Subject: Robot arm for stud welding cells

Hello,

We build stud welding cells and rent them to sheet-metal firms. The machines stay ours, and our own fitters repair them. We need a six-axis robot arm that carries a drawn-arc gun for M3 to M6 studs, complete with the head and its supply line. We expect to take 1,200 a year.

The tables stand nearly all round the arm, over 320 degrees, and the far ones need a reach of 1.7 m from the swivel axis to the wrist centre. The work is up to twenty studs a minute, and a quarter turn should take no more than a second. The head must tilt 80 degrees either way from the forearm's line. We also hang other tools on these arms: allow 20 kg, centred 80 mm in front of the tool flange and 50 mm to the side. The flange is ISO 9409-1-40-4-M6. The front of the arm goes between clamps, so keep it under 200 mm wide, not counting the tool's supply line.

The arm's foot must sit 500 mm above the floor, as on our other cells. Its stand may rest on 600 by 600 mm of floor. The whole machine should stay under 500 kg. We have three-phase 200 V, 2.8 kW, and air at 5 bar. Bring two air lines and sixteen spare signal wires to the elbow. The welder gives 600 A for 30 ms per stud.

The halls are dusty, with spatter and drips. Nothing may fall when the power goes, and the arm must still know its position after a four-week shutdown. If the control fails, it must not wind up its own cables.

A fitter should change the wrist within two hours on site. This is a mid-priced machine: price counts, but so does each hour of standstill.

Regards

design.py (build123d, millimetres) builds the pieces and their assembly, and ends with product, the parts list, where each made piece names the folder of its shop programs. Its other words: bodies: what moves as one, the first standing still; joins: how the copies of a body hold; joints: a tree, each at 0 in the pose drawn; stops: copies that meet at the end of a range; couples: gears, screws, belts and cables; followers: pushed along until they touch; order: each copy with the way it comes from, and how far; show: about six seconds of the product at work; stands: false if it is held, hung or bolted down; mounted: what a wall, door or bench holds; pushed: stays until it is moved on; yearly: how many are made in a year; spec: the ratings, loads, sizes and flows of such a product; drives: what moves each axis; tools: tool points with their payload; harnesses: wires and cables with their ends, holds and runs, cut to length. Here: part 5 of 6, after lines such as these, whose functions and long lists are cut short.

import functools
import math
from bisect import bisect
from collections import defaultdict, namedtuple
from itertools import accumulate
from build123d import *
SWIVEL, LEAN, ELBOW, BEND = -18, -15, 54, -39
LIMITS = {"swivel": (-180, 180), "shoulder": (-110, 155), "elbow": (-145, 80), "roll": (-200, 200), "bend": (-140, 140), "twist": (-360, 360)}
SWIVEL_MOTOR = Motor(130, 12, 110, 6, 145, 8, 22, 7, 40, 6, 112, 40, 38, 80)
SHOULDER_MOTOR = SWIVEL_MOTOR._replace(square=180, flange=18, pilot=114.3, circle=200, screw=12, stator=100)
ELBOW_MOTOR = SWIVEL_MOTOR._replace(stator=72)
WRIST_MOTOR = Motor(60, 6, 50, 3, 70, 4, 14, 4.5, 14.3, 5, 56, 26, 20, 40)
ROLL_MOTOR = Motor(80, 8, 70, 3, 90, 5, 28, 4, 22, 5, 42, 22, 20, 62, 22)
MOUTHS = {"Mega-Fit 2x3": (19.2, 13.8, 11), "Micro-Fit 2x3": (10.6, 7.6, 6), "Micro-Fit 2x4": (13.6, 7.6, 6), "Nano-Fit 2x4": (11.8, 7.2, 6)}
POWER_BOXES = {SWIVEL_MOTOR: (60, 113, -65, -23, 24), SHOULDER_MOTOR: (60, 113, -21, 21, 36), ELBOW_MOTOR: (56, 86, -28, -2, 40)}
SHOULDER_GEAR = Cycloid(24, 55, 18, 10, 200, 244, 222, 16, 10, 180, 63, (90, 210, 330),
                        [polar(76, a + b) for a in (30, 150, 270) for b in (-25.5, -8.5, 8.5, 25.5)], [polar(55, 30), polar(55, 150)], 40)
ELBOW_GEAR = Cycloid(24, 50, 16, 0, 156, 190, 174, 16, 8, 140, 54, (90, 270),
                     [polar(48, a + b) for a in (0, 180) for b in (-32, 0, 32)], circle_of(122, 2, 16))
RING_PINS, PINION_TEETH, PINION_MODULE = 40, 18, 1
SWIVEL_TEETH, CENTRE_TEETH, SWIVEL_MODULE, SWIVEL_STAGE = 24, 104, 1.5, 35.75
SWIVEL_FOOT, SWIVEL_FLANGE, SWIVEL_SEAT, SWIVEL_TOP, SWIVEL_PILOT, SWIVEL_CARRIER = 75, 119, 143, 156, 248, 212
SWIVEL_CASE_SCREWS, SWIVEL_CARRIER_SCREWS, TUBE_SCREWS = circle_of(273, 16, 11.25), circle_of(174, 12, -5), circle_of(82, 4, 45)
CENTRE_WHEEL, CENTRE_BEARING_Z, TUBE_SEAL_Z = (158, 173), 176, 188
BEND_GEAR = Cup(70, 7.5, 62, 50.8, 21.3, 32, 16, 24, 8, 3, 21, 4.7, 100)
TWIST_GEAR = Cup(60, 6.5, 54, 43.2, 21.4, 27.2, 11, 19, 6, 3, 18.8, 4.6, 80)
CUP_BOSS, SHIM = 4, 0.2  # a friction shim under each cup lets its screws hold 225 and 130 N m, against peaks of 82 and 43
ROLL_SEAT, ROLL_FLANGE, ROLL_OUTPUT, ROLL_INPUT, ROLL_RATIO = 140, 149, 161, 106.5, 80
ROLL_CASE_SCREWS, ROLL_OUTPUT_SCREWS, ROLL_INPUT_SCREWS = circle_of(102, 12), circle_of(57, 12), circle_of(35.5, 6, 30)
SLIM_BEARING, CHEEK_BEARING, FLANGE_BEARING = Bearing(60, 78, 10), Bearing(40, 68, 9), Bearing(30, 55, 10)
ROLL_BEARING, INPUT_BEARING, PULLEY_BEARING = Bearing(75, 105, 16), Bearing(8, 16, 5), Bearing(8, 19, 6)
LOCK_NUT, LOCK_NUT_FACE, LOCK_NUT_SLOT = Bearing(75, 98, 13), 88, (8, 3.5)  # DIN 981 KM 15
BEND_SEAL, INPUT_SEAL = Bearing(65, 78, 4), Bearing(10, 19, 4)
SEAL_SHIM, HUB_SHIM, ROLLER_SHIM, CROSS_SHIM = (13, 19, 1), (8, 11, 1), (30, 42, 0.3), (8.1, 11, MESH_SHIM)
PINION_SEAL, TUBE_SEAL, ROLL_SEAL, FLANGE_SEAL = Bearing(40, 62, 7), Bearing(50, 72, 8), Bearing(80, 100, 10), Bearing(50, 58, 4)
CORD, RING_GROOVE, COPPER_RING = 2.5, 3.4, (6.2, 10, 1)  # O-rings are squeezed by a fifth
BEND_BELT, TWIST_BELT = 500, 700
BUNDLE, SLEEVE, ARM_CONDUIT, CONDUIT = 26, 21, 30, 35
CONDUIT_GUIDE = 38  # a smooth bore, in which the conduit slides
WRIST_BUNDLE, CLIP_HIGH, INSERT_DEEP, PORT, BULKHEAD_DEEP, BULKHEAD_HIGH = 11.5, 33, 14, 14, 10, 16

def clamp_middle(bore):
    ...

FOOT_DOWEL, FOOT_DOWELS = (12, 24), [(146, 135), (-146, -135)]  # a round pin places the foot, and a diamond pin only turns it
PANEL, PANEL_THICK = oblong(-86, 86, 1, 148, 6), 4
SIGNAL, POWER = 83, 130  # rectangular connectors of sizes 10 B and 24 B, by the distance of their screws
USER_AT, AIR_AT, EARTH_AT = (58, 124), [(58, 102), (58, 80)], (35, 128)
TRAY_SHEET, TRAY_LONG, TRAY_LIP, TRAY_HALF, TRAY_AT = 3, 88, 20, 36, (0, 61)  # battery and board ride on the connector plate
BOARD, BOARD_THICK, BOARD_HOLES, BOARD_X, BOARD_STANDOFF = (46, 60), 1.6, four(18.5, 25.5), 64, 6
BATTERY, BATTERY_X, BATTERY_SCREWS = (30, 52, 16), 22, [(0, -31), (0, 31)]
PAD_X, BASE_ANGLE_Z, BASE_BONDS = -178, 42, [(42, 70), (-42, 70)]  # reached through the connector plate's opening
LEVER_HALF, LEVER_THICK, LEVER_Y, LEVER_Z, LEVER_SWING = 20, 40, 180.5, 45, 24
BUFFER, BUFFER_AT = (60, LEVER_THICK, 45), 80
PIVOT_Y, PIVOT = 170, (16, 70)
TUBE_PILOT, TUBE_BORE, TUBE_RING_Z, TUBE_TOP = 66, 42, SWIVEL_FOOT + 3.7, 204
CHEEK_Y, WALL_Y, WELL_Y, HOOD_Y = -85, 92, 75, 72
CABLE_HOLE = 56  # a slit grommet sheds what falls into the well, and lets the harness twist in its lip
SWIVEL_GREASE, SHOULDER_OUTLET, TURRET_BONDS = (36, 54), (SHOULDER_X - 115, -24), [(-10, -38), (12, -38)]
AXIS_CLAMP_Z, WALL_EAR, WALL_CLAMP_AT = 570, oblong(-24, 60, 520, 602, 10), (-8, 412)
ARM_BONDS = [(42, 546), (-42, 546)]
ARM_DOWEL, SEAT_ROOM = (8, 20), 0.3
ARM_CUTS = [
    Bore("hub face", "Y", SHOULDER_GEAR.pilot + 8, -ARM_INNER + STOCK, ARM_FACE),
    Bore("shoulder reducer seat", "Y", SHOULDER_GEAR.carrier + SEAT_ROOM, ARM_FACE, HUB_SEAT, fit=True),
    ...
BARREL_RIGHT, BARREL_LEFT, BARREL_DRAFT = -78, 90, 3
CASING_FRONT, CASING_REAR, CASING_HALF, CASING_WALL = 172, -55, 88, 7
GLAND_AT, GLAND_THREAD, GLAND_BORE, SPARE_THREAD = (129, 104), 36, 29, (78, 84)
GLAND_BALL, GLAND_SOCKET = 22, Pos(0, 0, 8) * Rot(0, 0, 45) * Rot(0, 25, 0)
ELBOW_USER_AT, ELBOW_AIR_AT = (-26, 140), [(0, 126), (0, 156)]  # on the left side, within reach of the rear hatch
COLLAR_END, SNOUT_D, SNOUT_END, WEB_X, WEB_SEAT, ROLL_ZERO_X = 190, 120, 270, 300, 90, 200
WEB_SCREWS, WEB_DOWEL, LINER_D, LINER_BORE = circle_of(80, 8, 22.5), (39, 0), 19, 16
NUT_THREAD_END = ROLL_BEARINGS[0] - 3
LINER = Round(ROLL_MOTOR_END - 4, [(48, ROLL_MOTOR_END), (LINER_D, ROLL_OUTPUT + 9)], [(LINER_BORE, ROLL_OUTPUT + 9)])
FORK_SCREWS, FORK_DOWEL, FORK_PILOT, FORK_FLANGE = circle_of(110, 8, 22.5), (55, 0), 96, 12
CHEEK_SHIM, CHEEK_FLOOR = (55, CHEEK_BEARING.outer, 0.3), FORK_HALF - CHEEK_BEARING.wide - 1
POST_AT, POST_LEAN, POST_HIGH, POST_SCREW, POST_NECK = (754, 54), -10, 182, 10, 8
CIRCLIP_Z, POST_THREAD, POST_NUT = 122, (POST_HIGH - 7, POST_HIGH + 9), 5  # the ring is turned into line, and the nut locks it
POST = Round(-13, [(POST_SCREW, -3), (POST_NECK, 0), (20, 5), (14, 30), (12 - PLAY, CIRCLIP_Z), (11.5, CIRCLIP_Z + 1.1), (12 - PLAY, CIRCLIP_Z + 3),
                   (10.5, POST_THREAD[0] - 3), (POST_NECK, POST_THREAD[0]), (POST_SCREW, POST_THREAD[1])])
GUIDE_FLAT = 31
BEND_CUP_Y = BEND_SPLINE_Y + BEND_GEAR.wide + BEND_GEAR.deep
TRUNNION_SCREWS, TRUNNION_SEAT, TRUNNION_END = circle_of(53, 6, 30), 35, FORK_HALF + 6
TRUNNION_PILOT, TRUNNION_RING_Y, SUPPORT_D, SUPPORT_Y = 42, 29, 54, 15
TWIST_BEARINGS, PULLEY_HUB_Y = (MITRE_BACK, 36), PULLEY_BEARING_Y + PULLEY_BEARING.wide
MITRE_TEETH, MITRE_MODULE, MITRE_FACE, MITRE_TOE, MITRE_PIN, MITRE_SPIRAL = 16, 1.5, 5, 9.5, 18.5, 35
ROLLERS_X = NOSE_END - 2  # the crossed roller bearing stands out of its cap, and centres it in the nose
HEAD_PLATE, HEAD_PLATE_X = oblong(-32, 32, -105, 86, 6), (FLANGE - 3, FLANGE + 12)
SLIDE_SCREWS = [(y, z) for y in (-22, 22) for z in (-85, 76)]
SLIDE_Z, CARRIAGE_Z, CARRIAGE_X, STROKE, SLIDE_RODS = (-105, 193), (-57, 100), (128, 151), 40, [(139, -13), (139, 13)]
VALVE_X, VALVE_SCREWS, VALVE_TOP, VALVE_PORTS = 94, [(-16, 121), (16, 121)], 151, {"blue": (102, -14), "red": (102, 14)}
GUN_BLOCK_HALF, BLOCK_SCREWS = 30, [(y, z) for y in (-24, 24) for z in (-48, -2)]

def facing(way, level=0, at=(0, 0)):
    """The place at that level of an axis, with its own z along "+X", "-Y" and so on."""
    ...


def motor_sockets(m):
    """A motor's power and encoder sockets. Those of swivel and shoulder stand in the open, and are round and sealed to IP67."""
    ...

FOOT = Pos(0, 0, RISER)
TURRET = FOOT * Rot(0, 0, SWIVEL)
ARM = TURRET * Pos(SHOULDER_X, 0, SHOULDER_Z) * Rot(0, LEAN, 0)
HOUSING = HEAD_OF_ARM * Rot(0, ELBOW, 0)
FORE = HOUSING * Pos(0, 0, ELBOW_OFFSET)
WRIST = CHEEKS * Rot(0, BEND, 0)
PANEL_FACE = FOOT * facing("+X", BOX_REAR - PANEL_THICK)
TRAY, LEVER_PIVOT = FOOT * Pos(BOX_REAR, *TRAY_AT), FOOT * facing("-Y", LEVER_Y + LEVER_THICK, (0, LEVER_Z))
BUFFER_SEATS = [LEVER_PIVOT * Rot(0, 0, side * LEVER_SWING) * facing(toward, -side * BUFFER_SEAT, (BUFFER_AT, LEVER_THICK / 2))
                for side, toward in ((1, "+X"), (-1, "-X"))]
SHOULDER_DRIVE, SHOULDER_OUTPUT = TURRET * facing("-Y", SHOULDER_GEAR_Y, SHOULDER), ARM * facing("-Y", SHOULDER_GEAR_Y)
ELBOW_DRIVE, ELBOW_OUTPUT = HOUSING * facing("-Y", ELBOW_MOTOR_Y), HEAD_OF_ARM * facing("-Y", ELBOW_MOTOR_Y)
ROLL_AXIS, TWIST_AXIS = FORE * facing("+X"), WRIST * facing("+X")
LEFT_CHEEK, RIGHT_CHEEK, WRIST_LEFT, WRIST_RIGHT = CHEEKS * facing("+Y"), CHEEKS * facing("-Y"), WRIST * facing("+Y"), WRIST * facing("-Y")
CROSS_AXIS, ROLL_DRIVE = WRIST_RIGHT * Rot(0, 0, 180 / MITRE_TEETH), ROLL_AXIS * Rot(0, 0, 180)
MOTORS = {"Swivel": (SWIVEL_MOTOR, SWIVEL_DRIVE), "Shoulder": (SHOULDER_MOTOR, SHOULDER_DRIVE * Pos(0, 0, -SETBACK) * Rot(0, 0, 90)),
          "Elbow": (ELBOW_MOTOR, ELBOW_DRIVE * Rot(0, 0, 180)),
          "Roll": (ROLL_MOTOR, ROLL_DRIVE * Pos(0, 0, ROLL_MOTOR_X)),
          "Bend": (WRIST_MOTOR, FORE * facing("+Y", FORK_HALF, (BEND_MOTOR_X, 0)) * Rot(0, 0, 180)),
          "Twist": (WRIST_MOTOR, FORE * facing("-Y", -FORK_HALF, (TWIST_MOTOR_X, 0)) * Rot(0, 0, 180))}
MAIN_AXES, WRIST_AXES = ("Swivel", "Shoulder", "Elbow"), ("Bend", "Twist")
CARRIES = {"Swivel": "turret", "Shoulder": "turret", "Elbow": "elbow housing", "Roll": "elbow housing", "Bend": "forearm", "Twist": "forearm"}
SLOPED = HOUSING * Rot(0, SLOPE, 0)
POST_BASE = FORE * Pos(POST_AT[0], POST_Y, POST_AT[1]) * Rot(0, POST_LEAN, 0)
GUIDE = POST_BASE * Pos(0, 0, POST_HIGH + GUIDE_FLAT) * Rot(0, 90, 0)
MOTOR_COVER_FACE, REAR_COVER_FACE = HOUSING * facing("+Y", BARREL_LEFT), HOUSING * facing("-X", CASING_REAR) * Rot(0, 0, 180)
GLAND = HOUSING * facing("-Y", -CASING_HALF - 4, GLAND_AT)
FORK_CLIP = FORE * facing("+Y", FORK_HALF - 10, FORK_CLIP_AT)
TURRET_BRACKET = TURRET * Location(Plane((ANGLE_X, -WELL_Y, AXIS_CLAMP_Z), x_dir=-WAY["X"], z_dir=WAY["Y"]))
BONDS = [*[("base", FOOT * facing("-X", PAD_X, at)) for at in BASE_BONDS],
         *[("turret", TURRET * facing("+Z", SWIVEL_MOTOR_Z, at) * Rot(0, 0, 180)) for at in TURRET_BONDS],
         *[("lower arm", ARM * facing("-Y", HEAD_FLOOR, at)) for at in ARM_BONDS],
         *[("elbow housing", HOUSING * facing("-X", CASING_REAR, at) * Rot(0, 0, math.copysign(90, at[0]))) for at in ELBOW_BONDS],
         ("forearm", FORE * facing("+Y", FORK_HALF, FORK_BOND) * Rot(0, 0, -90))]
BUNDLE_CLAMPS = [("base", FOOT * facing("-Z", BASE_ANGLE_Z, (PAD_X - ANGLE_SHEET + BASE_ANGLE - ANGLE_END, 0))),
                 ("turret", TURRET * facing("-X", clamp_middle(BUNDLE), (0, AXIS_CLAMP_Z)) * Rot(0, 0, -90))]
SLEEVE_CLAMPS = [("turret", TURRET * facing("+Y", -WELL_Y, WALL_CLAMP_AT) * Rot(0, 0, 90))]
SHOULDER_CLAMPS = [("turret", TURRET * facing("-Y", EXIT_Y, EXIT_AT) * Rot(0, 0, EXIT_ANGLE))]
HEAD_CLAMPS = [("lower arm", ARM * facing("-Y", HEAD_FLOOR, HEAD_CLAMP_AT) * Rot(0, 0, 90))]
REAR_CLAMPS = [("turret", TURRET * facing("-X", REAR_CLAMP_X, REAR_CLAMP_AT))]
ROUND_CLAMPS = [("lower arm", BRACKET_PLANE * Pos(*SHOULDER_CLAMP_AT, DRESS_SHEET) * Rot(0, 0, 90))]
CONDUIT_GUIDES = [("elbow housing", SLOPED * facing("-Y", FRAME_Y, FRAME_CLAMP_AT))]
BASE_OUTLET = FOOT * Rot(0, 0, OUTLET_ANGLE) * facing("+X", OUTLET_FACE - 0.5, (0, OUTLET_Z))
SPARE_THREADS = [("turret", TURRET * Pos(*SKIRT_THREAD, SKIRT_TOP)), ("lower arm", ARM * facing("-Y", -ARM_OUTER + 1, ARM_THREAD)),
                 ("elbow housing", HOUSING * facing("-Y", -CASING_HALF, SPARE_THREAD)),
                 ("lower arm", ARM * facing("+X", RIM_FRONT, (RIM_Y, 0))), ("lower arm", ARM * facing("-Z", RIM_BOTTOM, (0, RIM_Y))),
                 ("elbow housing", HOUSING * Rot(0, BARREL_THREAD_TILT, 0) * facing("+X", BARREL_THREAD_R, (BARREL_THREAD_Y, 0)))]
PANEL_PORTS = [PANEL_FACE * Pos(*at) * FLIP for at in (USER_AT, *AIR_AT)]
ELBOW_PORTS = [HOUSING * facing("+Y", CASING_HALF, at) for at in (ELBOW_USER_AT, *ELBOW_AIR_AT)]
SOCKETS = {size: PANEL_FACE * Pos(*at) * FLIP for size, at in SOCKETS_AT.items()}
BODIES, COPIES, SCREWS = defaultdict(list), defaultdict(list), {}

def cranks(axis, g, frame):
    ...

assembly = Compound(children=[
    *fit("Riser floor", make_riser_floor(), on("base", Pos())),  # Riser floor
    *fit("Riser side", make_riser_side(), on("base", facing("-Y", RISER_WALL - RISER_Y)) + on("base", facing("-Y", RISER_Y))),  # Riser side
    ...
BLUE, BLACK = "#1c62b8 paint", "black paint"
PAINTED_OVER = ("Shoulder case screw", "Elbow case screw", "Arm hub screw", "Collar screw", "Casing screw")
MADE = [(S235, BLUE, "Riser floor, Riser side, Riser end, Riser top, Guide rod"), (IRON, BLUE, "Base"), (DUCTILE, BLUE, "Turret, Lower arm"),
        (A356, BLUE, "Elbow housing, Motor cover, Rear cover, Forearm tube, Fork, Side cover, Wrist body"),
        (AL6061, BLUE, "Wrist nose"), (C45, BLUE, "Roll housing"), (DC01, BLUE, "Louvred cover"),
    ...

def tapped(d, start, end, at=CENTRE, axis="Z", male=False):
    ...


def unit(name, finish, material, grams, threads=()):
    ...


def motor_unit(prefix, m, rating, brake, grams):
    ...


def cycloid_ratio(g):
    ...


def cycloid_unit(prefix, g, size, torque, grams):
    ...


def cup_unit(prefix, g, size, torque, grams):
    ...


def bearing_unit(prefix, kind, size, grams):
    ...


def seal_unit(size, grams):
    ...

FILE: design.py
def pieces():
    # Screws are of class 12.9, and go in with thread locker. The earth screws have a toothed washer, on bare metal
    swivel = "hollow two-stage cycloidal reducer, size 155, 1470 N m, with centre gear, seal and angular contact bearings for 4000 N m of tilt"
    roll = f"housed strain wave reducer without output bearing, sealed, greased for life, 29 mm hollow input shaft, size 25, {ROLL_RATIO} to 1, 63 N m"
    slide = f"guided air cylinder, bore 25, stroke {STROKE}, 6 bar, with end switch"
    socket = "heavy-duty connector, size 10 B, bulkhead housing with two levers and crimp insert, 42 pins and earth, 250 V 10 A"
    modular = "heavy-duty connector, size 24 B, bulkhead housing with two levers and six crimp modules, 4 x 70 A, 8 x 40 A, 24 x 10 A and earth, 250 V"
    planned = {"Conduit post": tapped(POST_SCREW, POST.start, -3, male=True) + tapped(POST_SCREW, *POST_THREAD, male=True),
               "Roll shaft": tapped(LOCK_NUT.bore, ROLL_OUTPUT, NUT_THREAD_END, male=True),
               "Guide ring": tapped(POST_SCREW, GUIDE_FLAT, 21, axis="X"),
               "Fork": [{**tapped(POST_SCREW, 0, 0)[0], "from": point(FORE.inverse() * POST_BASE),
                         "to": point(FORE.inverse() * POST_BASE, 0, 0, POST.start)}]}
    return {
        **{name: {"folder": name.lower().replace(" ", "_"), "material": material, "finish": finish,
                  **({"threads": planned[name]} if name in planned else {})}
           for material, finish, names in MADE for name in names.split(", ")},
        **{name: {"bought": size, "finish": BLUE if name in PAINTED_OVER else "zinc steel"} for name, size in SCREWS.items()},
        **motor_unit("Swivel", SWIVEL_MOTOR, "1.3 kW 8.3 N m, to 4500 rpm", 19.6, 9000),
        **motor_unit("Shoulder", SHOULDER_MOTOR, "2.5 kW 13 N m, to 4500 rpm", 19.6, 15000),
        **motor_unit("Elbow", ELBOW_MOTOR, "0.85 kW 5.4 N m, to 4500 rpm", 12.7, 7000),
        **motor_unit("Wrist", WRIST_MOTOR, "300 W 0.95 N m, to 6000 rpm", 1.3, 1500),
        **motor_unit("Roll", ROLL_MOTOR, "300 W 0.95 N m, to 6000 rpm", 1.3, 2000),
        **cycloid_unit("Shoulder", SHOULDER_GEAR, 160, 1600, 22000), **cycloid_unit("Elbow", ELBOW_GEAR, 60, 600, 9500),
        "Swivel reducer case": unit(swivel, "steel", "steel", 9000), "Swivel reducer centre gear": unit(swivel, "steel", "steel", 2200),
        "Swivel reducer carrier": unit(swivel, "steel", "steel", 19000,
                                       tapped(12, SWIVEL_FOOT, SWIVEL_FOOT + 22,
                                              SWIVEL_CARRIER_SCREWS) + tapped(5, SWIVEL_FOOT, SWIVEL_FOOT + 13, TUBE_SCREWS)),
        "Roll reducer housing": unit(roll, "grey steel", "alloy steel", 1428),
        "Roll reducer output": unit(roll, "steel", "bearing steel", 420, tapped(4, ROLL_OUTPUT, ROLL_OUTPUT - 7, ROLL_OUTPUT_SCREWS)),
        "Roll reducer input": unit(roll, "steel", "alloy steel", 200, tapped(3, ROLL_INPUT, ROLL_INPUT + 8, ROLL_INPUT_SCREWS)),
        **cup_unit("Bend", BEND_GEAR, 20, 40, 270), **cup_unit("Twist", TWIST_GEAR, 17, 22, 150),
        **bearing_unit("Centre", "thin section bearing", SLIM_BEARING, 105), **bearing_unit("Bend", "thin section bearing", SLIM_BEARING, 105),
        **bearing_unit("Roll", "angular contact ball bearing 71915, 25 degrees, matched for medium preload,", ROLL_BEARING, 360),
        "Roll lock nut": unit("slotted lock nut KM 15, M75 x 2, with locking insert", "steel", "steel", 290, tapped(LOCK_NUT.bore, 0, LOCK_NUT.wide)),
        **bearing_unit("Cheek", "ball bearing 16008,", CHEEK_BEARING, 125),
        **bearing_unit("Flange", "crossed roller bearing", FLANGE_BEARING, 120),
        "Input bearing inner": {"bought": "BEARING 688"}, "Input bearing outer": {"bought": "BEARING 688"},
        "Pulley bearing inner": {"bought": "BEARING 698"}, "Pulley bearing outer": {"bought": "BEARING 698"},
        "Pinion seal": seal_unit(PINION_SEAL, 26), "Cable tube seal": seal_unit(TUBE_SEAL, 36), "Roll seal": seal_unit(ROLL_SEAL, 60),
        "Input seal": seal_unit(INPUT_SEAL, 2.5),
        **{f"{name} seal": unit("slim lip seal G {} x {} x {}, nbr".format(*size), "black rubber", "rubber", grams)
           for name, size, grams in (("Flange", FLANGE_SEAL, 5), ("Bend", BEND_SEAL, 9))},
        **{f"{name} shim": unit("shim ring {} x {} x {}".format(*size), "steel", "spring steel", grams)
           for name, size, grams in (("Seal", SEAL_SHIM, 1.2), ("Hub", HUB_SHIM, 0.35), ("Roller", ROLLER_SHIM, 1.6), ("Cross", CROSS_SHIM, 0.1),
                                     ("Cheek", CHEEK_SHIM, 3))},
        **{f"{name} O-ring": {"bought": f"ORING {pilot - 1.6 * CORD:g}x{CORD}"}
           for name, pilot in (("Swivel", SWIVEL_PILOT), ("Shoulder", SHOULDER_GEAR.pilot), ("Elbow", ELBOW_GEAR.pilot), ("Cable tube", TUBE_PILOT),
                               ("Trunnion", TRUNNION_PILOT))},
        **{f"{name} shim": unit(f"nickel-diamond friction shim {g.boss:g} x {g.bore + 0.2:g} x {SHIM}, {g.boss_screws} holes", "nickel", "steel", 0.8)
           for name, g in (("Bend", BEND_GEAR), ("Twist", TWIST_GEAR))},
        "Sealing ring": unit("flat sealing ring DIN 7603 6 x 10 x 1, copper, for M6", "copper", "copper", 0.4),
        "Circlip": {**unit("shaft circlip DIN 471 12 x 1, groove 11.5 x 1.1", "blackened steel", "spring steel", 0.5), "flexible": True},
        **{f"{name} belt": {**unit(f"timing belt round-tooth 5 mm, 9 wide, endless, {length} long", "black rubber", "rubber", length / 28),
                            "flexible": True}
           for name, length in zip(WRIST_AXES, (BEND_BELT, TWIST_BELT))},
        **{name: unit(f"spiral mitre gear, module {MITRE_MODULE}, {MITRE_TEETH} teeth, {MITRE_SPIRAL} degrees {hand} hand, bore 8, "
                      "teeth case hardened and ground, to 25 m/s", "steel", "alloy steel", 24)
           for name, hand in (("Mitre gear", "right"), ("Cross mitre gear", "left"))},
        "Collar dowel": {"bought": "ISO2338 5x12"}, "Nose dowel": {"bought": "ISO2338 3x10"},
        **{name: unit("locating pin {} x {} with diamond head g6, shank n6, hardened and ground".format(*size), "steel", "steel", grams)
           for name, size, grams in (("Diamond pin", FOOT_DOWEL, 18), ("Arm diamond pin", ARM_DOWEL, 6.4))},
        "Gear pin": {"bought": "ISO2338 3x16"}, "Tool dowel": {"bought": "ISO2338 6x12"},
        "Foot dowel": {"bought": "ISO2338 12x24"}, "Arm dowel": {"bought": "ISO2338 8x20"}, "Forearm dowel": {"bought": "ISO2338 6x16"},
        "Lever pivot": unit("shoulder screw ISO 7379 {} x {}, M12".format(*PIVOT), "blackened steel", "steel", 160, tapped(12, 0, -18, male=True)),
        "Stop buffer": unit("polyurethane buffer block {} x {} x {}, 95 Shore A".format(*BUFFER), "black rubber", "rubber", 125),
        **{name: unit(f"socket plug M{d} x {d}, taper thread, coated with locking sealant", "blackened steel", "steel", grams, tapped(d, 0, -d, male=True))
           for name, d, grams in (("Base grease plug", 10, 4.5), ("Grease plug", 6, 0.9))},
        "Deck plug": {"bought": "ISO4026 M8x8"}, "Arm plug": {"bought": "ISO4026 M8x8", "finish": BLUE},  # set in thread sealant
        "Key": unit("parallel key DIN 6885 A 2 x 2 x 6", "steel", "steel", 0.2),
        "Post nut": {"bought": f"ISO4035 M{POST_SCREW}"}, "Foot set screw": {"bought": "ISO4026 M6x6"},
        "Motor pulley screw": unit("socket screw M4 x 8 with captive 18 mm washer", "zinc steel", "steel", 3.5, tapped(4, 0, -8, male=True)),
        "Shaft end screw": unit("socket screw M3 x 6 with captive 11 mm washer", "zinc steel", "steel", 1.5, tapped(3, 0, -6, male=True)),
        "Cable clip": unit(f"snap-shut cable clip {WRIST_BUNDLE} on a stem, tapped M4", "white plastic", "PA6", 4, tapped(4, 0, -12)),
        "Grommet": unit(f"slit cable grommet for a {LINER_BORE} mm bore and {WRIST_BUNDLE} mm cable", "black rubber", "rubber", 3),
        "Well grommet": unit(f"slit conical cable grommet for a {CABLE_HOLE} mm bore and {BUNDLE} mm cable, nbr", "black rubber", "rubber", 20),
        "Board standoff": unit("hexagon standoff M3 x 6, male and female, brass", "brass", "brass", 1.3,
                               tapped(3, 0, -3, male=True) + tapped(3, BOARD_STANDOFF, 1)),
        "Eye bolt": unit("eye bolt DIN 580 M10", BLUE, "steel", 110, tapped(10, 0, -17, male=True)),
        "Grease nipple": unit("short cone-head grease nipple M6", "zinc steel", "steel", 3, tapped(6, 0, -5.5, male=True)),
        "Socket housing": unit(socket, "grey paint", "aluminium", 130), "Socket insert": unit(socket, "grey plastic", "PC", 80),
        "Power socket housing": unit(modular, "grey paint", "aluminium", 190), "Power socket insert": unit(modular, "grey plastic", "PC", 170),
        **{name: unit(f"{kind}, M14 x 1, for walls to {wall} mm", "nickel", "brass", 24,
                      tapped(PORT, BULKHEAD_HIGH, -wall - BULKHEAD_DEEP, male=True))
           for kind, names in (("round push-pull panel socket, 16 pins, 60 V 2 A", ("Base user socket", "Elbow user socket")),
                               ("bulkhead push-in fitting, 6 mm tube, 10 bar", ("Air inlet", "Air outlet")))
           for name, wall in zip(names, (PANEL_THICK, CASING_WALL))},
        "Port nut": unit("hex lock nut M14 x 1, 17 across flats, 4 high", "nickel", "brass", 3, tapped(PORT, 0, 4)),
        "Battery": unit("lithium primary battery pack 3.6 V 5.4 Ah in a screw-on case, with leads", "#5a3a8c plastic", "ABS", 48),
        "Harness clamp": unit(f"two-screw cable clamp {BUNDLE}", "black plastic", "PA6", 18),
        "Sleeve clamp": unit(f"two-screw cable clamp {SLEEVE}", "black plastic", "PA6", 16),
        **{f"{name} clamp": unit(f"two-screw conduit clamp {ARM_CONDUIT}", "black plastic", "PA6", 33) for name in ("Shoulder", "Head")},
        "Rear clamp": unit("two-screw conduit clamp 35", "black plastic", "PA6", 38),
        "Round clamp": unit("round two-screw conduit holder 35 with flared mouths", "dark grey plastic", "PA6", 120),
        "Conduit guide": unit(f"round two-screw sliding guide {CONDUIT_GUIDE} for conduit, smooth, with flared mouths", "dark grey plastic",
                              "PA6", 120),
        "Conduit gland": unit(f"conduit fitting M{GLAND_THREAD} x 1.5 with lockable ball joint, bore {GLAND_BORE}, socket {ARM_CONDUIT}",
                              "black plastic", "PA6", 25, tapped(GLAND_THREAD, 0, -11, male=True)),
        "Slide body": unit(slide, "aluminium", "aluminium", 1000,
                           tapped(5, HEAD_PLATE_X[1], CARRIAGE_X[0] - 1, SLIDE_SCREWS,
                                  "X") + tapped(4, HEAD_PLATE_X[1], HEAD_PLATE_X[1] + 10, VALVE_SCREWS, "X")),
        "Slide valve": unit("twin speed control valve, manifold mounted, 4 mm push-in ports", "light grey paint", "aluminium", 150),
        "Slide carriage": unit(slide, "aluminium", "aluminium", 450, tapped(5, CARRIAGE_X[1], CARRIAGE_X[1] - 13, BLOCK_SCREWS, "X")),
        "Stud gun": unit("automatic drawn-arc stud welding gun, studs M3 to M6, with lift coil, chuck, conduit cuff and two air through-ports",
                         "black plastic", "steel", 1600)}


def point(frame, *at):
    return [round(v, 3) for v in (frame * Pos(*at)).position]


def way(frame, *to):
    return [round(v, 6) for v in (frame * Pos(*(to or (0, 0, 1)))).position - frame.position]


def hinge(name, carrier, moves, frame, pose=None):
    ranged = {} if pose is None else {"range": [end - pose for end in LIMITS[name]]}
    return {"name": name, "type": "hinge", "on": carrier, "moves": moves, "at": point(frame), "axis": way(frame), **ranged}


def joints():
    return [hinge("swivel", "base", "turret", FOOT * Pos(0, 0, SWIVEL_FLANGE), SWIVEL),
            hinge("shoulder", "turret", "lower arm", ARM * facing("+Y", CHEEK_Y), LEAN),
            hinge("elbow", "lower arm", "elbow housing", HOUSING * facing("+Y", BARREL_RIGHT), ELBOW),
            hinge("roll", "elbow housing", "forearm", ROLL_AXIS * Pos(0, 0, COLLAR_END), 0),
            hinge("bend", "forearm", "wrist", WRIST_LEFT, BEND), hinge("twist", "wrist", "flange", TWIST_AXIS * Pos(0, 0, ROLLERS_X), 0),
            {"name": "feed", "type": "slide", "on": "flange", "moves": "gun", "at": point(WRIST, SLIDE_RODS[0][0], 0, 0),
             "axis": way(WRIST, 0, 0, -1), "range": [0, STROKE]},
            hinge("centre gear", "turret", "centre gear", TURRET * Pos(0, 0, CENTRE_BEARING_Z)),
            *[hinge(name, "lower arm", name, frame * Pos(0, 0, 56))
              for name, frame in cranks("shoulder", SHOULDER_GEAR, SHOULDER_OUTPUT) + cranks("elbow", ELBOW_GEAR, ELBOW_OUTPUT)],
            {**hinge("stop lever", "base", "stop lever", LEVER_PIVOT * Pos(0, 0, LEVER_THICK / 2)), "range": [-2 * LEVER_SWING, 0]},
            hinge("bend input", "forearm", "bend input", LEFT_CHEEK * Pos(0, 0, BEND_CUP_Y)),
            hinge("twist input", "wrist", "twist input", TWIST_AXIS * Pos(0, 0, TWIST_BEARINGS[1])),
            hinge("cross shaft", "wrist", "cross shaft", WRIST_RIGHT * Pos(0, 0, TRUNNION_SEAT)),
            *[hinge(f"{axis.lower()} rotor", CARRIES[axis], f"{axis.lower()} rotor", frame) for axis, (_, frame) in MOTORS.items()]]


def couples():
    def geared(follows, drive, ratio, follower, driver, **more):
        return {"follows": follows, "drive": drive, "ratio": ratio, "between": [follower, driver], **more}

    out = [geared("centre gear", "swivel", SWIVEL_STAGE, "Swivel reducer centre gear-1", "Swivel reducer carrier-1", unit=True),
           geared("swivel rotor", "centre gear", CENTRE_TEETH / SWIVEL_TEETH, "Swivel pinion-1", "Swivel reducer centre gear-1")]
    for name, g, sense, output, gear in (("Shoulder", SHOULDER_GEAR, 1, "carrier", "Shoulder"), ("Elbow", ELBOW_GEAR, -1, "case", "Arm")):
        axis = name.lower()
        out += [geared(f"{axis} crank {n}", axis, sense * RING_PINS, f"{name} reducer crank-{n}", f"{name} reducer {output}-1", unit=True)
                for n in range(1, len(g.cranks) + 1)]
        out.append(geared(f"{axis} rotor", f"{axis} crank 1", -cycloid_ratio(g) / RING_PINS, f"{gear} pinion-1", f"{name} reducer crank-1"))
    return out + [geared("roll rotor", "roll", -ROLL_RATIO, "Roll reducer input-1", "Roll reducer output-1", unit=True),
                  geared("bend input", "bend", BEND_GEAR.ratio + 1, "Bend wave generator-1", "Bend circular spline-1", unit=True),
                  geared("twist input", "twist", -TWIST_GEAR.ratio, "Twist wave generator-1", "Twist flexspline-1", unit=True),
                  geared("cross shaft", "twist input", -1, "Cross mitre gear-1", "Mitre gear-1"),
                  {"follows": "bend rotor", "drive": "bend input", "between": ["Motor pulley-1", "Wrist pulley-1"], "belt": "Bend belt-1"},
                  {"follows": "twist rotor", "drive": "cross shaft", "between": ["Motor pulley-2", "Wrist pulley-2"], "belt": "Twist belt-1"}]


def joins():
    # Liquid gasket seals the covers, the connector plate, the reducers' output faces, both faces of the twist gear's ring and the bearing cap,
    # and the bend bearing's outer ring has retaining compound in its aluminium seat; neither is listed
    walls = COPIES["Riser side"] + COPIES["Riser end"]
    # These rings slide in with a retaining compound of medium strength, which a puller parts.
    bonded = {"Centre bearing outer-1": "Turret-1", "Pulley bearing outer-3": "Twist trunnion-1"}
    pressed = {"Riser top-1": "Foot dowel-1, Diamond pin-1", "Cable tube-1": "Tube liner-1", "Gun foot-1": "Foot bush-1",
               "Turret-1": "Cable tube seal-1, Pinion seal-1, Pinion seal-2, Well grommet-1", "Swivel reducer centre gear-1": "Centre bearing inner-1",
               "Lower arm-1": "Arm dowel-1, Arm dowel-2, Arm diamond pin-1, Arm diamond pin-2",
               "Elbow housing-1": "Pinion seal-3, Collar dowel-1", "Roll cap-1": "Roll seal-1",
               "Roll shaft-1": "Roll bearing inner-1, Roll bearing inner-2, Forearm dowel-1", "Forearm tube-1": "Forearm dowel-2",
               "Fork-1": "Centring ring-1", "Wrist body-1": "Shaft support-1, Bend bearing outer-1, Bend seal-1, Nose dowel-1",
               "Bend trunnion-1": "Input seal-1", "Bend shaft-1": "Pulley bearing inner-1",
               "Twist trunnion-1": "Cheek bearing inner-1, Input seal-2",
               "Cross shaft-1": "Pulley bearing inner-2, Pulley bearing inner-3, Gear pin-1",
               "Twist shaft-1": "Input bearing inner-2, Input bearing inner-3, Gear pin-2",
               "Bearing cap-1": "Flange seal-1", "Tool flange-1": "Tool dowel-1", "Cable liner-1": "Grommet-1", "Guide ring-1": "Guide sleeve-1"}
    return [*[[wall, plate, "weld"] for wall in walls for plate in ("Riser floor-1", "Riser top-1")],  # MAG fillet welds
            *[[side, end, "weld"] for side in COPIES["Riser side"] for end in COPIES["Riser end"]], ["Guide rod-1", "Riser top-1", "weld"],
            *[[plate, "Riser side-1", "glue"] for plate in COPIES["Rating plate"] + COPIES["Notice plate"]],
            ["Lifting plate-1", "Turret-1", "glue"],
            *[[pad, "Base-1", "glue"] for pad in COPIES["Stop buffer"]], ["Stud gun-1", "Gun block-1", "clamp"],
            *[[ring, seat, "glue"] for ring, seat in bonded.items()],
            *[[copy, seat, "press"] for seat, names in pressed.items() for copy in names.split(", ")]]


def put(names, frame=None, travel=0, only=None):
    """A step of the order: the named copies, or all copies of the named pieces, come from that far along the frame's z."""
    copies = [copy for name in names.split(", ") for copy in COPIES.get(name, [name])]
    step = {"put": copies[only[0] - 1:only[1]] if only else copies}
    return {**step, "from": way(frame, 0, 0, math.copysign(1, travel)), "travel": abs(travel)} if travel else step


def lead(names, frame, *moves):
    """A step whose way out is several straight moves in that frame."""
    return {**put(names), "path": [way(frame, *move) for move in moves]}


def group(name, *steps):
    return {"group": name, "steps": list(steps)}


def bearing(name, k=1):
    return f"{name} bearing inner-{k}, {name} bearing outer-{k}"


def motor(prefix, k=1):
    return ", ".join(f"{prefix} motor {part}-{k}" for part in ("stator", "brake", "encoder", "rotor"))


def main_drive(k, gear, gear_screw, flange_screws, only=None):
    axis = MAIN_AXES[k - 1]
    frame = MOTORS[axis][1]
    return [put(f"Pinion seal-{k}", frame, -30),
            group(f"{axis} drive", put(motor(axis)), put(gear, frame, 50), put(f"Sealing ring-{k}", frame, 10), put(gear_screw, frame, 110)),
            put(f"@{axis} drive", frame, -320), put(flange_screws, frame, -200, only)]


def wrist_drive(k):
    axis = WRIST_AXES[k - 1]
    frame = MOTORS[axis][1]
    return group(f"{axis} drive", put(motor("Wrist", k)), put(f"Wrist motor plate-{k}", frame, 30),
                 put("Wrist motor screw", frame, -100, (4 * k - 3, 4 * k)), put(f"Motor pulley-{k}", frame, 30),
                 put(f"Motor pulley screw-{k}", frame, 20))


def clamps_put(name, clamps, *numbers):
    return [put(f"{name}-{k}", clamps[k - 1][1], 40) for k in numbers]


def clamps_shut(name, clamps, *numbers):
    return [put(f"{name} screw", clamps[k - 1][1], 60, (2 * k - 1, 2 * k)) for k in numbers]


def clamp_steps(name, clamps):
    return clamps_put(name, clamps, 1) + clamps_shut(name, clamps, 1)

def order():
    # The cheek bearing is pressed on with a packing between the wrist and the other cheek; the bend gear then slides into mesh by hand.
    # The riser's top is faced, tapped and reamed once the walls are welded; the guide rod is then welded on, 120 from the nearest hole.
    # The base's clamp is shut round the harness outside the box, and goes in with its bracket.
    # The swivel reducer's centre gear comes loose: it stands on an anvil to take its bearing, and then slides into mesh by hand.
    # The tool flange takes its dowel while it is bare, so that the press does not load the crossed rollers.
    side, end, arm_side = facing("-Y"), facing("+X"), ARM * facing("-Y")
    return [
        put("Riser floor"), put("Riser end", FOOT, 50), put("Riser side", FOOT, 500), put("Riser top", FOOT, 50), put("Guide rod", FOOT, 30),
        put("Rating plate, Notice plate", side, 20), put("Foot dowel, Diamond pin", FOOT, 40),
        group("swivel unit",
              put("Turret"), put("Cable tube seal", FOOT, -90),
              put("Stop dog", FOOT, -30), put("Stop dog screw", FOOT, -50),
              group("swivel reducer", put("Swivel reducer case, Swivel reducer carrier"), put("Swivel O-ring", FOOT, 60),
                    group("centre gear", put("Swivel reducer centre gear"), put(bearing("Centre"), FOOT, 30)), put("@centre gear", FOOT, 60)),
              put("@swivel reducer", FOOT, -90), put("Swivel case screw", FOOT, -60),
              group("cable tube", put("Cable tube"), put("Cable tube O-ring", FOOT, 140)), put("@cable tube", FOOT, -150),
              put("Cable tube screw", FOOT, -30),
              group("base unit", put("Base"), put("Deck plug", FOOT, 100),
                    *[put(f"Stop buffer-{k}", seat, 20) for k, seat in enumerate(BUFFER_SEATS, 1)],
                    put("Stop lever", LEVER_PIVOT * Rot(0, 0, LEVER_SWING) * facing("+Y"), 120), put("Lever pivot", side, -100)),
              put("@base unit", FOOT, -200), put("Swivel carrier screw", FOOT, -110)),
        put("@swivel unit", FOOT, 200), lead("Foot bolt-1", FOOT, (0, 0, 50), (120, 0, 0)), lead("Foot bolt-2", FOOT, (0, 0, 50), (-120, 0, 0)),
        lead("Foot bolt-3, Foot bolt-4", FOOT, (0, 0, 50), (0, -120, 0)),
        put("Base grease plug", BASE_OUTLET, 20), put("Tube liner", FOOT, 190),
        put("Bonding screw", end, -120, (1, 2)), put("Bonding screw", FOOT, 40, (3, 4)),
        group("connector panel",
              put("Connector plate"), put("Socket housing, Socket insert", end, -40), put("Power socket housing, Power socket insert", end, -40),
              put("Socket screw", end, -40),
              put("Base user socket, Air inlet", end, -40), put("Port nut", end, 30, (1, 3)), put("Earth screw", end, 20),
              group("battery unit", put("Battery tray"), put("Battery", TRAY, 30), put("Battery screw", TRAY, 30), put("Board standoff", TRAY, 20),
                    put("Battery board", TRAY, 20), put("Board screw", TRAY, 20)),
              put("@battery unit", end, 40), put("Tray screw", end, -40)),
        put("Grease nipple-1, Blanking screw-1", FOOT, 30), put("Grease plug-1", TURRET * end, -30),
        *main_drive(1, "Swivel pinion", "Pinion screw-1", "Main motor screw", (1, 4)), put("Eye bolt", FOOT, 30),
        put("Lifting plate", TURRET * facing("+Y"), 20),
        put("Harness bracket", TURRET_BRACKET, 40), put("Harness bracket screw", TURRET_BRACKET, 40, (3, 4)),
        group("shoulder reducer", put("Shoulder reducer case, Shoulder reducer carrier, Shoulder reducer crank"),
              put("Shoulder O-ring", arm_side, -30)),
        put("@shoulder reducer", arm_side, 80), put("Shoulder case screw", arm_side, 50),
        group("lower arm", put("Lower arm"), put("Arm dowel, Arm diamond pin, Arm plug", arm_side, -30)), put("@lower arm", arm_side, 60),
        put("Arm hub screw", arm_side, 90), put("Bonding screw", arm_side, 60, (5, 6)),
        *main_drive(2, "Shoulder pinion", "Shoulder pinion screw", "Shoulder motor screw"),
        group("elbow unit",
              put("Elbow housing"), put("Conduit gland", GLAND, 30), put("Grease plug-2", HOUSING, -20), put("Bonding screw", ROLL_AXIS, -30, (7, 8)),
              put("Collar dowel", ROLL_AXIS, 20),
              group("roll unit",
                    put("Roll housing"), put("Roll reducer housing, Roll reducer output, Roll reducer input", ROLL_AXIS, -30),
                    put("Roll hub", ROLL_AXIS, -20), put("Roll hub screw", ROLL_AXIS, -30), put("Roll motor flange", ROLL_AXIS, -70),
                    put("Roll case screw", ROLL_AXIS, -90),
                    group("roll shaft", put("Roll shaft"), group("roll cap", put("Roll cap"), put("Roll seal", ROLL_AXIS, 20)),
                          put("@roll cap", ROLL_AXIS, -130), put(bearing("Roll", 2), ROLL_AXIS, -120), put("Inner spacer", ROLL_AXIS, -100),
                          put("Outer spacer", ROLL_AXIS, -100), put(bearing("Roll", 1), ROLL_AXIS, -40), put("Roll lock nut", ROLL_AXIS, -30),
                          put("Forearm dowel-1", ROLL_AXIS, 20)),
                    put("@roll shaft", ROLL_AXIS, 150), put("Roll cap screw", ROLL_AXIS, 40), put("Roll shaft screw", ROLL_AXIS, 160),
                    put(motor("Roll"), ROLL_AXIS, -40), put("Roll motor screw", ROLL_AXIS, -100), put("Cable liner", ROLL_AXIS, -190),
                    put("Liner screw", ROLL_AXIS, -20), put("Grommet", ROLL_AXIS, -20)),
              put("@roll unit", ROLL_AXIS, 200), put("Collar screw", ROLL_AXIS, 150),
              group("elbow reducer", put("Elbow reducer case, Elbow reducer carrier, Elbow reducer crank"), put("Elbow O-ring", arm_side, -30)),
              put("@elbow reducer", arm_side, 80), put("Elbow case screw", arm_side, 60),
              *main_drive(3, "Arm pinion", "Pinion screw-2", "Main motor screw", (5, 8))),
        put("@elbow unit", arm_side, -60), put("Arm head screw", arm_side, 70),
        put("Grease nipple-2, Grease nipple-3, Casing screw", arm_side, 60),
        *[put(f"Blanking screw-{k}", frame, 20) for k, (_, frame) in enumerate(SPARE_THREADS[1:], 2)],
        put("Forearm tube", ROLL_AXIS, 140), put("Forearm tube screw", ROLL_AXIS, 190), put("Forearm dowel-2", ROLL_AXIS, 20),
        put("Tube pad screw", arm_side, 20),
        group("wrist unit",
              put("Fork"), put("Centring ring", ROLL_AXIS, -20), lead("Cable clip", FORE, (70, 0, 0), (0, 80, 0)),
              put("Cable clip screw, Bonding screw-9", LEFT_CHEEK, 30),
              group("wrist body",
                    put("Wrist body"), put("Grease nipple-4", TWIST_AXIS, -20), put("Shaft support", WRIST_LEFT, 50),
                    put("Bend circular spline", WRIST_LEFT, 40), put("Bend spline screw", WRIST_LEFT, 40), put(bearing("Bend"), WRIST_LEFT, 20),
                    put("Bend seal", WRIST_LEFT, 20),
                    group("twist input",
                          put("Twist shaft"), put(bearing("Input", 3), TWIST_AXIS, -40), put("Twist cartridge", TWIST_AXIS, -40),
                          put(bearing("Input", 2), TWIST_AXIS, -30),
                          put("Mitre gear", TWIST_AXIS, -20), put("Gear pin-2", TWIST_AXIS * end, 30), put("Key-4", TWIST_AXIS * end, 30)),
                    put("Cartridge shim, Nose dowel", TWIST_AXIS, 30),
                    put("@twist input", TWIST_AXIS, 60), put("Cartridge screw", TWIST_AXIS, 30), put("Twist wave generator", TWIST_AXIS, 30),
                    put("Shaft end screw-4", TWIST_AXIS, 20),
                    put("Twist circular spline", TWIST_AXIS, 30), put("Wrist nose", TWIST_AXIS, 30), put("Nose screw", TWIST_AXIS, 50),
                    put("Grease plug-4", WRIST_LEFT, 20),
                    group("flange unit",
                          put("Bearing cap"), put("Flange seal", TWIST_AXIS, 20),
                          group("tool flange", put("Tool flange"), put("Tool dowel", TWIST_AXIS, 20)), put("@tool flange", TWIST_AXIS, 40),
                          put("Roller shim", TWIST_AXIS, -20),
                          put(bearing("Flange"), TWIST_AXIS, -20), put("Twist shim-1", TWIST_AXIS, -10), put("Clamp disc", TWIST_AXIS, -20),
                          put("Twist shim-2", TWIST_AXIS, -10), put("Twist flexspline", TWIST_AXIS, -20), put("Twist cup screw", TWIST_AXIS, -50)),
                    put("@flange unit", TWIST_AXIS, 50), put("Cap screw", TWIST_AXIS, 40)),
              put("@wrist body", TWIST_AXIS, 130),
              group("twist trunnion",
                    put("Twist trunnion"), put("Trunnion O-ring", RIGHT_CHEEK, -20), put("Input seal-2", RIGHT_CHEEK, 30),
                    group("cross shaft", put("Cross shaft"), put("Cross shim-2", RIGHT_CHEEK, -30), put(bearing("Pulley", 2), RIGHT_CHEEK, -30),
                          put("Cross shim-1", RIGHT_CHEEK, -20), put("Cross mitre gear", RIGHT_CHEEK, -20), put("Gear pin-1", CROSS_AXIS * end, 30)),
                    put("@cross shaft", RIGHT_CHEEK, -70), put("Seal shim-2", RIGHT_CHEEK, 30),
                    put(bearing("Pulley", 3), RIGHT_CHEEK, 30)),
              {**put("@twist trunnion", RIGHT_CHEEK, 70), "lead": -125, "at": point(RIGHT_CHEEK)},  # it is turned as the spiral teeth mesh
              put("Twist trunnion screw", RIGHT_CHEEK, 50), put(bearing("Cheek"), RIGHT_CHEEK, 30),
              group("bend input",
                    put("Bend trunnion"), put("Grease plug-3", LEFT_CHEEK, 20),
                    group("bend shaft", put("Bend shaft"), put(bearing("Pulley", 1), LEFT_CHEEK, 30)), put("@bend shaft", LEFT_CHEEK, -50),
                    put("Seal shim-1", LEFT_CHEEK, -60), put("Input seal-1", LEFT_CHEEK, -60), put("Centring bush", LEFT_CHEEK, -60),
                    put("Bend shim", LEFT_CHEEK, -50),
                    put("Bend flexspline", LEFT_CHEEK, -50), put("Bend cup screw", LEFT_CHEEK, -50), put("Key-3", LEFT_CHEEK * end, 10),
                    put("Bend wave generator", LEFT_CHEEK, -30), put("Hub shim", LEFT_CHEEK, -20), put(bearing("Input", 1), LEFT_CHEEK, -20),
                    put("Shaft end screw-3", LEFT_CHEEK, -20)),
              put("@bend input", LEFT_CHEEK, 70), put("Bend trunnion screw", LEFT_CHEEK, 30),
              put("Cheek shim", RIGHT_CHEEK, 30), put("Bearing retainer", RIGHT_CHEEK, 30), put("Retainer screw", RIGHT_CHEEK, 30),
              *[step for k, (axis, frame) in enumerate(zip(WRIST_AXES, (LEFT_CHEEK, CROSS_AXIS)), 1) for step in (
                  put(f"Key-{k}", frame * end, 10), put(f"Wrist pulley-{k}", frame, 20), put(f"Shaft end screw-{k}", frame, 20),
                  wrist_drive(k), put(f"@{axis} drive", frame, 120),
                  {"put": [f"{axis} belt-1"], "in_place": "threaded"}, put("Motor plate screw", frame, 30, (4 * k - 3, 4 * k)))]),
        put("@wrist unit", ROLL_AXIS, 40),
        *[lead(", ".join(f"Fork screw-{k + 1}" for k, (y, _) in enumerate(FORK_SCREWS) if y * side > 0), FORE, (30, 0, 0), (0, side * 80, 0))
          for side in (1, -1)],
        *[step for stage, in_well in ((clamps_put, "Sleeve clamp"), (clamps_shut, "Sleeve clamp screw")) for step in (
            lead(in_well, TURRET, (0, 50, 0), (0, 0, 60), (-300, 0, 0)), *stage("Harness clamp", BUNDLE_CLAMPS, 2),
            *stage("Shoulder clamp", SHOULDER_CLAMPS, 1), *stage("Head clamp", HEAD_CLAMPS, 1))],
        put("Well grommet", FOOT, 30),
        group("base bracket", put("Base bracket"), *clamp_steps("Harness clamp", BUNDLE_CLAMPS)),
        lead("@base bracket", FOOT, (-100, 0, 0), (0, 0, 20), (-100, 0, 0)), put("Harness bracket screw", end, -120, (1, 2)),
        put("@connector panel", end, -120), put("Connector plate screw", end, -40),
        lead("Elbow user socket", HOUSING, (0, -60, 0), (-80, 0, 0)), put("Port nut-4, Air outlet", arm_side, -40),
        put("Side cover-1", LEFT_CHEEK, 40), put("Side cover screw", LEFT_CHEEK, 40, (1, 8)), put("Side cover-2", RIGHT_CHEEK, 40),
        put("Side cover screw", RIGHT_CHEEK, 40, (9, 16)),
        put("Motor cover", MOTOR_COVER_FACE, 60), put("Motor cover screw", MOTOR_COVER_FACE, 70), put("Rear cover", REAR_COVER_FACE, 30),
        put("Rear cover screw", REAR_COVER_FACE, 50),
        put("Louvred cover", arm_side, 110), put("Louvred cover screw", arm_side, 30),
        put("Shoulder bracket", arm_side, 30), put("Shoulder bracket screw", arm_side, 30), put("Elbow frame", SLOPED, 40),
        put("Elbow frame screw", SLOPED, 30),
        put("Conduit post", POST_BASE, 30), put("Post sleeve", POST_BASE, 180), put("Circlip", POST_BASE, 90),
        put("Post nut", POST_BASE, 20), put("Guide ring", POST_BASE, 20), put("Guide sleeve", GUIDE, 60),
        put("Head plate", TWIST_AXIS, 30), put("Head plate screw", TWIST_AXIS, 30),
        put("Slide body, Slide carriage", TWIST_AXIS, 40), put("Slide screw", TWIST_AXIS, -30), put("Slide valve", WRIST, 80),
        put("Valve screw", TWIST_AXIS, -40),
        group("gun", put("Gun block"), put("Stud gun", WRIST, 300), put("Jaw screw", TWIST_AXIS, 60),
              group("gun foot", put("Gun foot"), put("Foot bush", WRIST, 110)), put("@gun foot", WRIST, -150),
              put("Foot set screw", TWIST_AXIS, 20), put("Gun lock screw", WRIST_RIGHT, 20)),
        put("@gun", TWIST_AXIS, 40), put("Gun block screw", TWIST_AXIS, 90),
        *clamp_steps("Rear clamp", REAR_CLAMPS), *clamp_steps("Round clamp", ROUND_CLAMPS), *clamp_steps("Conduit guide", CONDUIT_GUIDES)]


def wire_end(copy, by, frame, at, out, row=None, **more):
    return {"on": copy, "by": by, "at": point(frame, *at), "out": way(frame, *out), **({"row": way(frame, *row)} if row else {}), **more}


def hold(frame, at, along, **by):
    return {**by, "at": point(frame, *at), "along": way(frame, *along)}


def clamp_hold(name, clamps, k, bore):
    return hold(clamps[k - 1][1], (0, 0, clamp_middle(bore)), (1, 0, 0), by=f"{name}-{k}")


def led(frame, *points):
    return [point(frame, *at) for at in points]


def covered(cover, *via):
    return {"via": list(via), "cover": cover}


def motor_copy(axis, part):
    return f"Wrist motor {part}-{WRIST_AXES.index(axis) + 1}" if axis in WRIST_AXES else f"{axis} motor {part}-1"


def motor_ends(axis):
    """Only the two M40 shells are too large for the swivel's tube; they go over their crimped inserts afterwards, in the open."""
    m, frame = MOTORS[axis]
    return {f"{axis} {kind}": wire_end(motor_copy(axis, part), plug, frame, at, out, (0, 1, 0) if plug in MOUTHS else None,
                                       keyed=f"keyed for {axis}", fitted_in_place=plug.startswith("M40"))
            for kind, part, (plug, at, out) in zip(("power", "encoder"), ("brake" if m in POWER_BOXES else "encoder", "encoder"), motor_sockets(m))}


def inline_ends(side):
    """The plug pairs behind the rear hatch, at which the wrist unit parts: side 1 is the arm's, -1 the wrist's."""
    return {name: {"by": socket.plug, "body": "elbow housing", "at": point(HOUSING, -30, y, z), "out": way(HOUSING, side, 0, 0),
                   "row": way(HOUSING, 0, 0, 1), "keyed": f"keyed for {axis}", "mates": f"{'Arm' if side < 0 else 'Wrist'}.{name}"}
            for axis, z in zip(WRIST_AXES, (124, 144))
            for name, socket, y in zip((f"{axis} power pair", f"{axis} encoder pair"), motor_sockets(WRIST_MOTOR), (-36, -48))}


# Supply, all from the controller's cabinet, which has the breaker and the fuses, and whose stop circuit cuts the amplifiers and lets the brakes fall:
#   power socket    200 V three-phase from one amplifier an axis; amps at rated torque / at the peak / that the socket's and the motor's contacts bear:
#                   swivel 12 / 36 / 40 and 70, shoulder 17 / 51 / 70 and 70, elbow 6.4 / 19.2 / 40 and 20, roll, bend and twist 1.9 / 5 / 10 and 5
#                   24 V from the brake board, one output an axis: 0.5 A for each large brake, 0.3 A for each small one
#                   earth to each motor, as thick as its phases; and to the base, and on from link to link as far as the fork
#   signal socket   5 V, 0.15 A an encoder, and its data pair, in one screened cable an encoder, whose screen has a pin at both ends
#   battery board   3.6 V, fused, 0.1 mA an encoder, by the third pair of that cable; keeps the turn counts while the cabinet is off
#   user sockets    16 wires of 24 V 0.5 A, and two air lines of 5 bar, from the base to the elbow
Leads = namedtuple("Leads", "gauge amps contact brake_gauge brake_amps")
MOTOR_WIRES = {"Swivel": Leads(12, 12, 40, 20, 0.5), "Shoulder": Leads(10, 17, 70, 20, 0.5), "Elbow": Leads(16, 6.4, 40, 16, 0.5),
               **{axis: Leads(22, 1.9, 10, 24, 0.3) for axis in ("Roll", *WRIST_AXES)}}
MODULES = {70: (4, -29), 40: (8, 0), 10: (24, 29)}  # of the power socket, by their amps: contacts, and place along the insert
EARTH_PIN = 43  # the earth terminal beside the signal insert's 42 pins counts as a pin


def motor_cores(axis):
    """Net, wire, amps and the amps of its contact in the power socket, in the order of the motor's pins."""
    gauge, amps, contact, brake_gauge, brake_amps = MOTOR_WIRES[axis]
    return [*[(f"{axis} {phase}", f"AWG{gauge} PTFE flex {colour}", amps, contact) for phase, colour in zip("UVW", ("red", "white", "blue"))],
            ("PE", f"AWG{gauge} PTFE flex green-yellow", 0, contact),
            *[(f"{axis} brake{pole}", f"AWG{brake_gauge} PTFE flex {colour}", brake_amps, 10) for pole, colour in zip("+-", ("brown", "black"))]]


def encoder_cable(axis, start, end, first_pin=0):
    cores = ((f"{axis} 5V", "red", 0.15), (f"{axis} 0V", "black", 0.15), (f"{axis} data+", "blue", 0.02), (f"{axis} data-", "white", 0.02),
             (f"{axis} screen", "green", 0), (f"BAT{list(MOTORS).index(axis) + 1}", "orange", 0.001), ("GND", "grey", 0.001))
    return {"kind": "7x0.14 screened robot cable, three twisted pairs and drain", "d": 5.2, "from": start, "to": end,
            "cores": [[net, str(first_pin + pin), str(pin), colour, amps] for pin, (net, colour, amps) in enumerate(cores, 1)]}


def bond_ends(*numbers):
    return {f"bond {k}": wire_end(f"Bonding screw-{k}", "ring M5", BONDS[k - 1][1], (0, 0, 0), (0, 1, 0), (0, 0, 1)) for k in numbers}


def arm_wires():
    earths = ((f"signal.{EARTH_PIN}", "earth.1", 14), ("frame.1", "bond 1.1", 10), ("bond 2.1", "bond 3.1", 10), ("bond 4.1", "bond 5.1", 14),
              ("bond 6.1", "bond 7.1", 14))
    wires, cables, taken = [["PE", start, end, f"AWG{gauge} PTFE flex green-yellow"] for start, end, gauge in earths], [], defaultdict(int)
    for k, axis in enumerate(MOTORS):
        pair = " pair" if axis in WRIST_AXES else ""
        for pin, (net, wire, amps, contact) in enumerate(motor_cores(axis), 1):
            taken[contact] += 1
            wires.append([net, f"power {contact}.{taken[contact]}", f"{axis} power{pair}.{pin}", wire, amps])
        cables.append(encoder_cable(axis, "jackets", f"{axis} encoder{pair}", 7 * k))
        pins = [f"signal.{5 * k + pin}" for pin in range(1, 6)] + [f"board.{2 * k + pin}" for pin in (1, 2)]
        wires += [[net, pin, f"jackets.{core}", f"AWG26 flex {colour}", amps] for pin, (net, core, _, colour, amps) in zip(pins, cables[-1]["cores"])]
    wires += [[f"User {k}", f"user in.{k}", f"user out.{k}", "AWG26 PTFE flex violet", 0.5] for k in range(1, 17)]
    return {"wires": wires, "cables": cables + [{"kind": "PU hose 6x4", "d": 6, "from": f"air in {k}", "to": f"air out {k}"} for k in (1, 2)]}


def arm_harness():
    ports, back = {}, (0, 0, -1)
    for side, frames, wall, socket, fitting in (("in", PANEL_PORTS, PANEL_THICK, "Base user socket-1", "Air inlet"),
                                                ("out", ELBOW_PORTS, CASING_WALL, "Elbow user socket-1", "Air outlet")):
        rear = (0, 0, -wall - BULKHEAD_DEEP), back
        ports[f"user {side}"] = wire_end(socket, "push-pull 16", frames[0], *rear, drawn=socket)
        ports.update({f"air {side} {k}": wire_end(f"{fitting}-{k}", "fitting", frames[k], *rear) for k in (1, 2)})
    return {
        "name": "Arm", "after": "Head clamp-1", **arm_wires(),
        "ends": {"signal": wire_end("Socket housing-1", f"heavy-duty {EARTH_PIN}", SOCKETS[SIGNAL], (0, 0, -INSERT_DEEP), back,
                                    drawn="Socket insert-1", amps=10),
                 **{f"power {amps}": wire_end("Power socket housing-1", f"heavy-duty {pins}", SOCKETS[POWER], (x, 0, -INSERT_DEEP), back,
                                              drawn="Power socket insert-1", amps=amps) for amps, (pins, x) in MODULES.items()},
                 "frame": wire_end("Power socket insert-1", "screw", SOCKETS[POWER], (50, 0, -INSERT_DEEP), back),
                 "earth": wire_end("Earth screw-1", "ring M4", PANEL_FACE, (*EARTH_AT, PANEL_THICK), (0, -1, 0), (0, 0, 1)),
                 "jackets": {"by": "strip", **hold(FOOT, (-208, -54, 72), (0, 0, -1))}, "board": {"board": "Battery board-1", "ref": "J3"},
                 **bond_ends(*range(1, 8)), **ports, **inline_ends(1),
                 **{name: plug for axis in (*MAIN_AXES, "Roll") for name, plug in motor_ends(axis).items()}},
        "holds": {"box": hold(FOOT, (-150, 0, BASE_ANGLE_Z - clamp_middle(BUNDLE)), (1, 0, 0)),
                  "base": {**clamp_hold("Harness clamp", BUNDLE_CLAMPS, 1, BUNDLE), "after": "@base bracket"},
                  "turret": clamp_hold("Harness clamp", BUNDLE_CLAMPS, 2, BUNDLE),
                  "well": hold(TURRET, (0, 0, AXIS_CLAMP_Z + 20), (0, 0, 1)), "wall": clamp_hold("Sleeve clamp", SLEEVE_CLAMPS, 1, SLEEVE),
                  "exit": clamp_hold("Shoulder clamp", SHOULDER_CLAMPS, 1, ARM_CONDUIT), "head": clamp_hold("Head clamp", HEAD_CLAMPS, 1, ARM_CONDUIT),
                  "gland": hold(GLAND * GLAND_SOCKET, (0, 0, 7), (0, 0, 1), by="Conduit gland-1"), "casing": hold(HOUSING, (88, -55, 94), (1, 0.1, 0.2)),
                  "barrel": hold(HOUSING, (-84, 0, 40), (0, 0.6, -1))},
        "runs": [["signal", 135, *led(FOOT, (-240, -20, 122), (-210, -45, 115)), "jackets"],  # slack, to draw the plate out and change the battery
                 ["board", 110, *led(FOOT, (-205, -25, 112)), "jackets"], ["jackets", 120, *led(FOOT, (-200, -35, 32)), "box"],
                 *[[f"power {amps}", 175, *led(FOOT, (-235, x + math.copysign(24, x), 42), (-205, x + math.copysign(16, x), 24)), "box"]
                   for amps, (_, x) in MODULES.items()],
                 ["frame", 185, *led(FOOT, (-235, 66, 26), (-200, 55, 22)), "box"],
                 ["earth", 240, *led(FOOT, (-255, 40, 95), (-225, 45, 70), (-205, 35, 35)), "box"],
                 covered("sleeve", "user in", 235, *led(FOOT, (-215, 58, 115), (-200, 52, 45)), "box"),
                 *[[f"air in {k}", 235 - 15 * k, *led(FOOT, (-225 - 5 * k, y + 5, z - 10), (-222, y, 42)), "box"]
                   for k, (y, z) in enumerate(AIR_AT, 1)],
                 *[[f"bond {k}", 85, *led(FOOT, (-182, 0.8 * y, 32)), "box"] for k, (y, _) in enumerate(BASE_BONDS, 1)], ["box", 38, "base"],
                 covered("sleeve", "base", 645, *led(FOOT, (-50, 0, 26), (-12, 0, 42), (0, 0, 100), (0, 0, 200), (0, 0, 400)), "turret", 20, "well"),
                 covered("sleeve", "well", 195, *led(TURRET, (-2, 26, 625), (-4, 50, 590)), "Swivel power"),
                 ["well", 235, *led(TURRET, (-25, 25, 625), (-75, 25, 560)), "Swivel encoder"],
                 covered("sleeve", "well", 210, *led(TURRET, (-4, 40, 642), (-15, 115, 615)), "Shoulder power"),
                 ["well", 310, *led(TURRET, (5, 40, 635), (0, 100, 570), (10, 165, 512)), "Shoulder encoder"],
                 covered("sleeve", "well", 310, *led(TURRET, (-23, -29, 630), (-46, -58, 585), (-28, -60, 490)), "wall"),
                 *[["wall", 205 + x, *led(TURRET, (-4, -52, 380), (x + 6, -45, 320), (x, -66, 262)), f"bond {k}"]
                   for k, (x, _) in enumerate(TURRET_BONDS, 3)],
                 covered("sleeve", "wall", 310, *led(TURRET, (-12, -56, 335), (-26, -82, 296), (-26, -126, 262), (8, -152, 229)), "exit"),
                 covered("conduit 21", "exit", 830, *led(TURRET, (90, -164, 335), (128, -170, 420), (140, -166, 505)),
                         *led(ARM, (8, -161, 140), (0, -157, 330)), "head"),
                 *[["head", 70, *led(ARM, (x / 4, -152, 578), (0.8 * x, -143, 580)), f"bond {k}"] for k, (x, _) in enumerate(ARM_BONDS, 5)],
                 covered("conduit 21", "head", 510, *led(ARM, (-10, -160, 630), (0, -175, 720), (55, -192, 780), (130, -192, 775), (172, -155, 742)),
                         "gland"),
                 ["gland", 78, *led(HOUSING, (115, -66, 98)), "casing"],
                 covered("sleeve", "casing", 212, *led(HOUSING, (0, -20, 84), (-55, -10, 70)), "barrel"), ["barrel", 45, "Elbow power"],
                 ["barrel", 105, *led(HOUSING, (-95, 45, 0)), "Elbow encoder"],
                 ["casing", 120, "Roll power"], ["casing", 114, *led(HOUSING, (56, -66, 95), (29, -72, 109)), "Roll encoder"],
                 *[["casing", long, end] for long, end in zip((125, 120, 135, 130), inline_ends(1))],
                 ["casing", 192, *led(HOUSING, (-10, -45, 108), (-50, -28, 118), (-60, -35, 134)), "bond 7"],
                 covered("sleeve", "casing", 228, *led(HOUSING, (50, -46, 89), (0, -28, 88), (-26, 15, 105), (-26, 45, 136)), "user out"),
                 *[["casing", 195 + 28 * k, *led(HOUSING, (45, -46, 92), (10, -30, 93), (-18, 5, 100), (-16, 36, z - 8)), f"air out {k}"]
                   for k, (_, z) in enumerate(ELBOW_AIR_AT, 1)]]}


def wrist_harness():
    """Its plugs pass the liner, so it is made and tested on the bench, and comes off with the wrist unit."""
    return {
        "name": "Wrist", "after": "Head clamp screw-2",
        "ends": {**inline_ends(-1), **bond_ends(8, 9), **motor_ends("Bend"), **motor_ends("Twist")},
        "holds": {"tail": hold(ROLL_AXIS, (12, 1, LINER.start - 42), (-0.2, 0, 1)),
                  "roll": hold(ROLL_AXIS, (0, 0, LINER.start + 4), (0, 0, 1), by="Grommet-1"),
                  "fork": hold(FORK_CLIP, (0, 0, -CLIP_HIGH), (1, 0, 0), by="Cable clip-1"), "between": hold(FORE, (728, -20, 33), (1, -0.35, -0.1))},
        "runs": [*[[end, long, point(HOUSING, *at), "tail"] for end, long, at in
                   zip(inline_ends(-1), (80, 98, 78, 96), ((-68, -12, 130), (-80, -19, 131), (-68, -12, 141), (-80, -19, 146)))],
                 ["bond 8", 50, "tail"], ["tail", 48, "roll"],
                 covered("braid", "roll", 648, *led(FORE, (170, 0, 0), (400, 0, 0)), "fork"),
                 ["fork", 58, "Twist power"], ["fork", 57, "Twist encoder"], ["fork", 105, *led(FORE, (670, 35, -17), (666, 66, -17)), "bond 9"],
                 ["fork", 114, *led(FORE, (684, 0, 32)), "between"], ["between", 82, "Bend power"], ["between", 66, "Bend encoder"]],
        "wires": [["PE", "bond 8.1", "bond 9.1", "AWG16 PTFE flex green-yellow"],
                  *[[net, f"{axis} power pair.{pin}", f"{axis} power.{pin}", wire, amps]
                    for axis in WRIST_AXES for pin, (net, wire, amps, _) in enumerate(motor_cores(axis), 1)]],
        "cables": [encoder_cable(axis, f"{axis} encoder pair", f"{axis} encoder") for axis in WRIST_AXES]}


def battery_lead():
    return {"name": "Battery lead", "after": "Board screw-4",
            "ends": {"pack": wire_end("Battery-1", "lead", TRAY, (BATTERY_X + BATTERY[0] / 2, 10, TRAY_SHEET + 10), (1, 0, 0), (0, 1, 0)),
                     "plug": {"board": "Battery board-1", "ref": "J1"}},
            "runs": [["pack", 45, *led(TRAY, (47, 10, 32)), "plug"]],
            "wires": [["PACK1", "pack.1", "plug.1", "AWG24 red", 0.001], ["GND", "pack.2", "plug.2", "AWG24 black", 0.001]]}
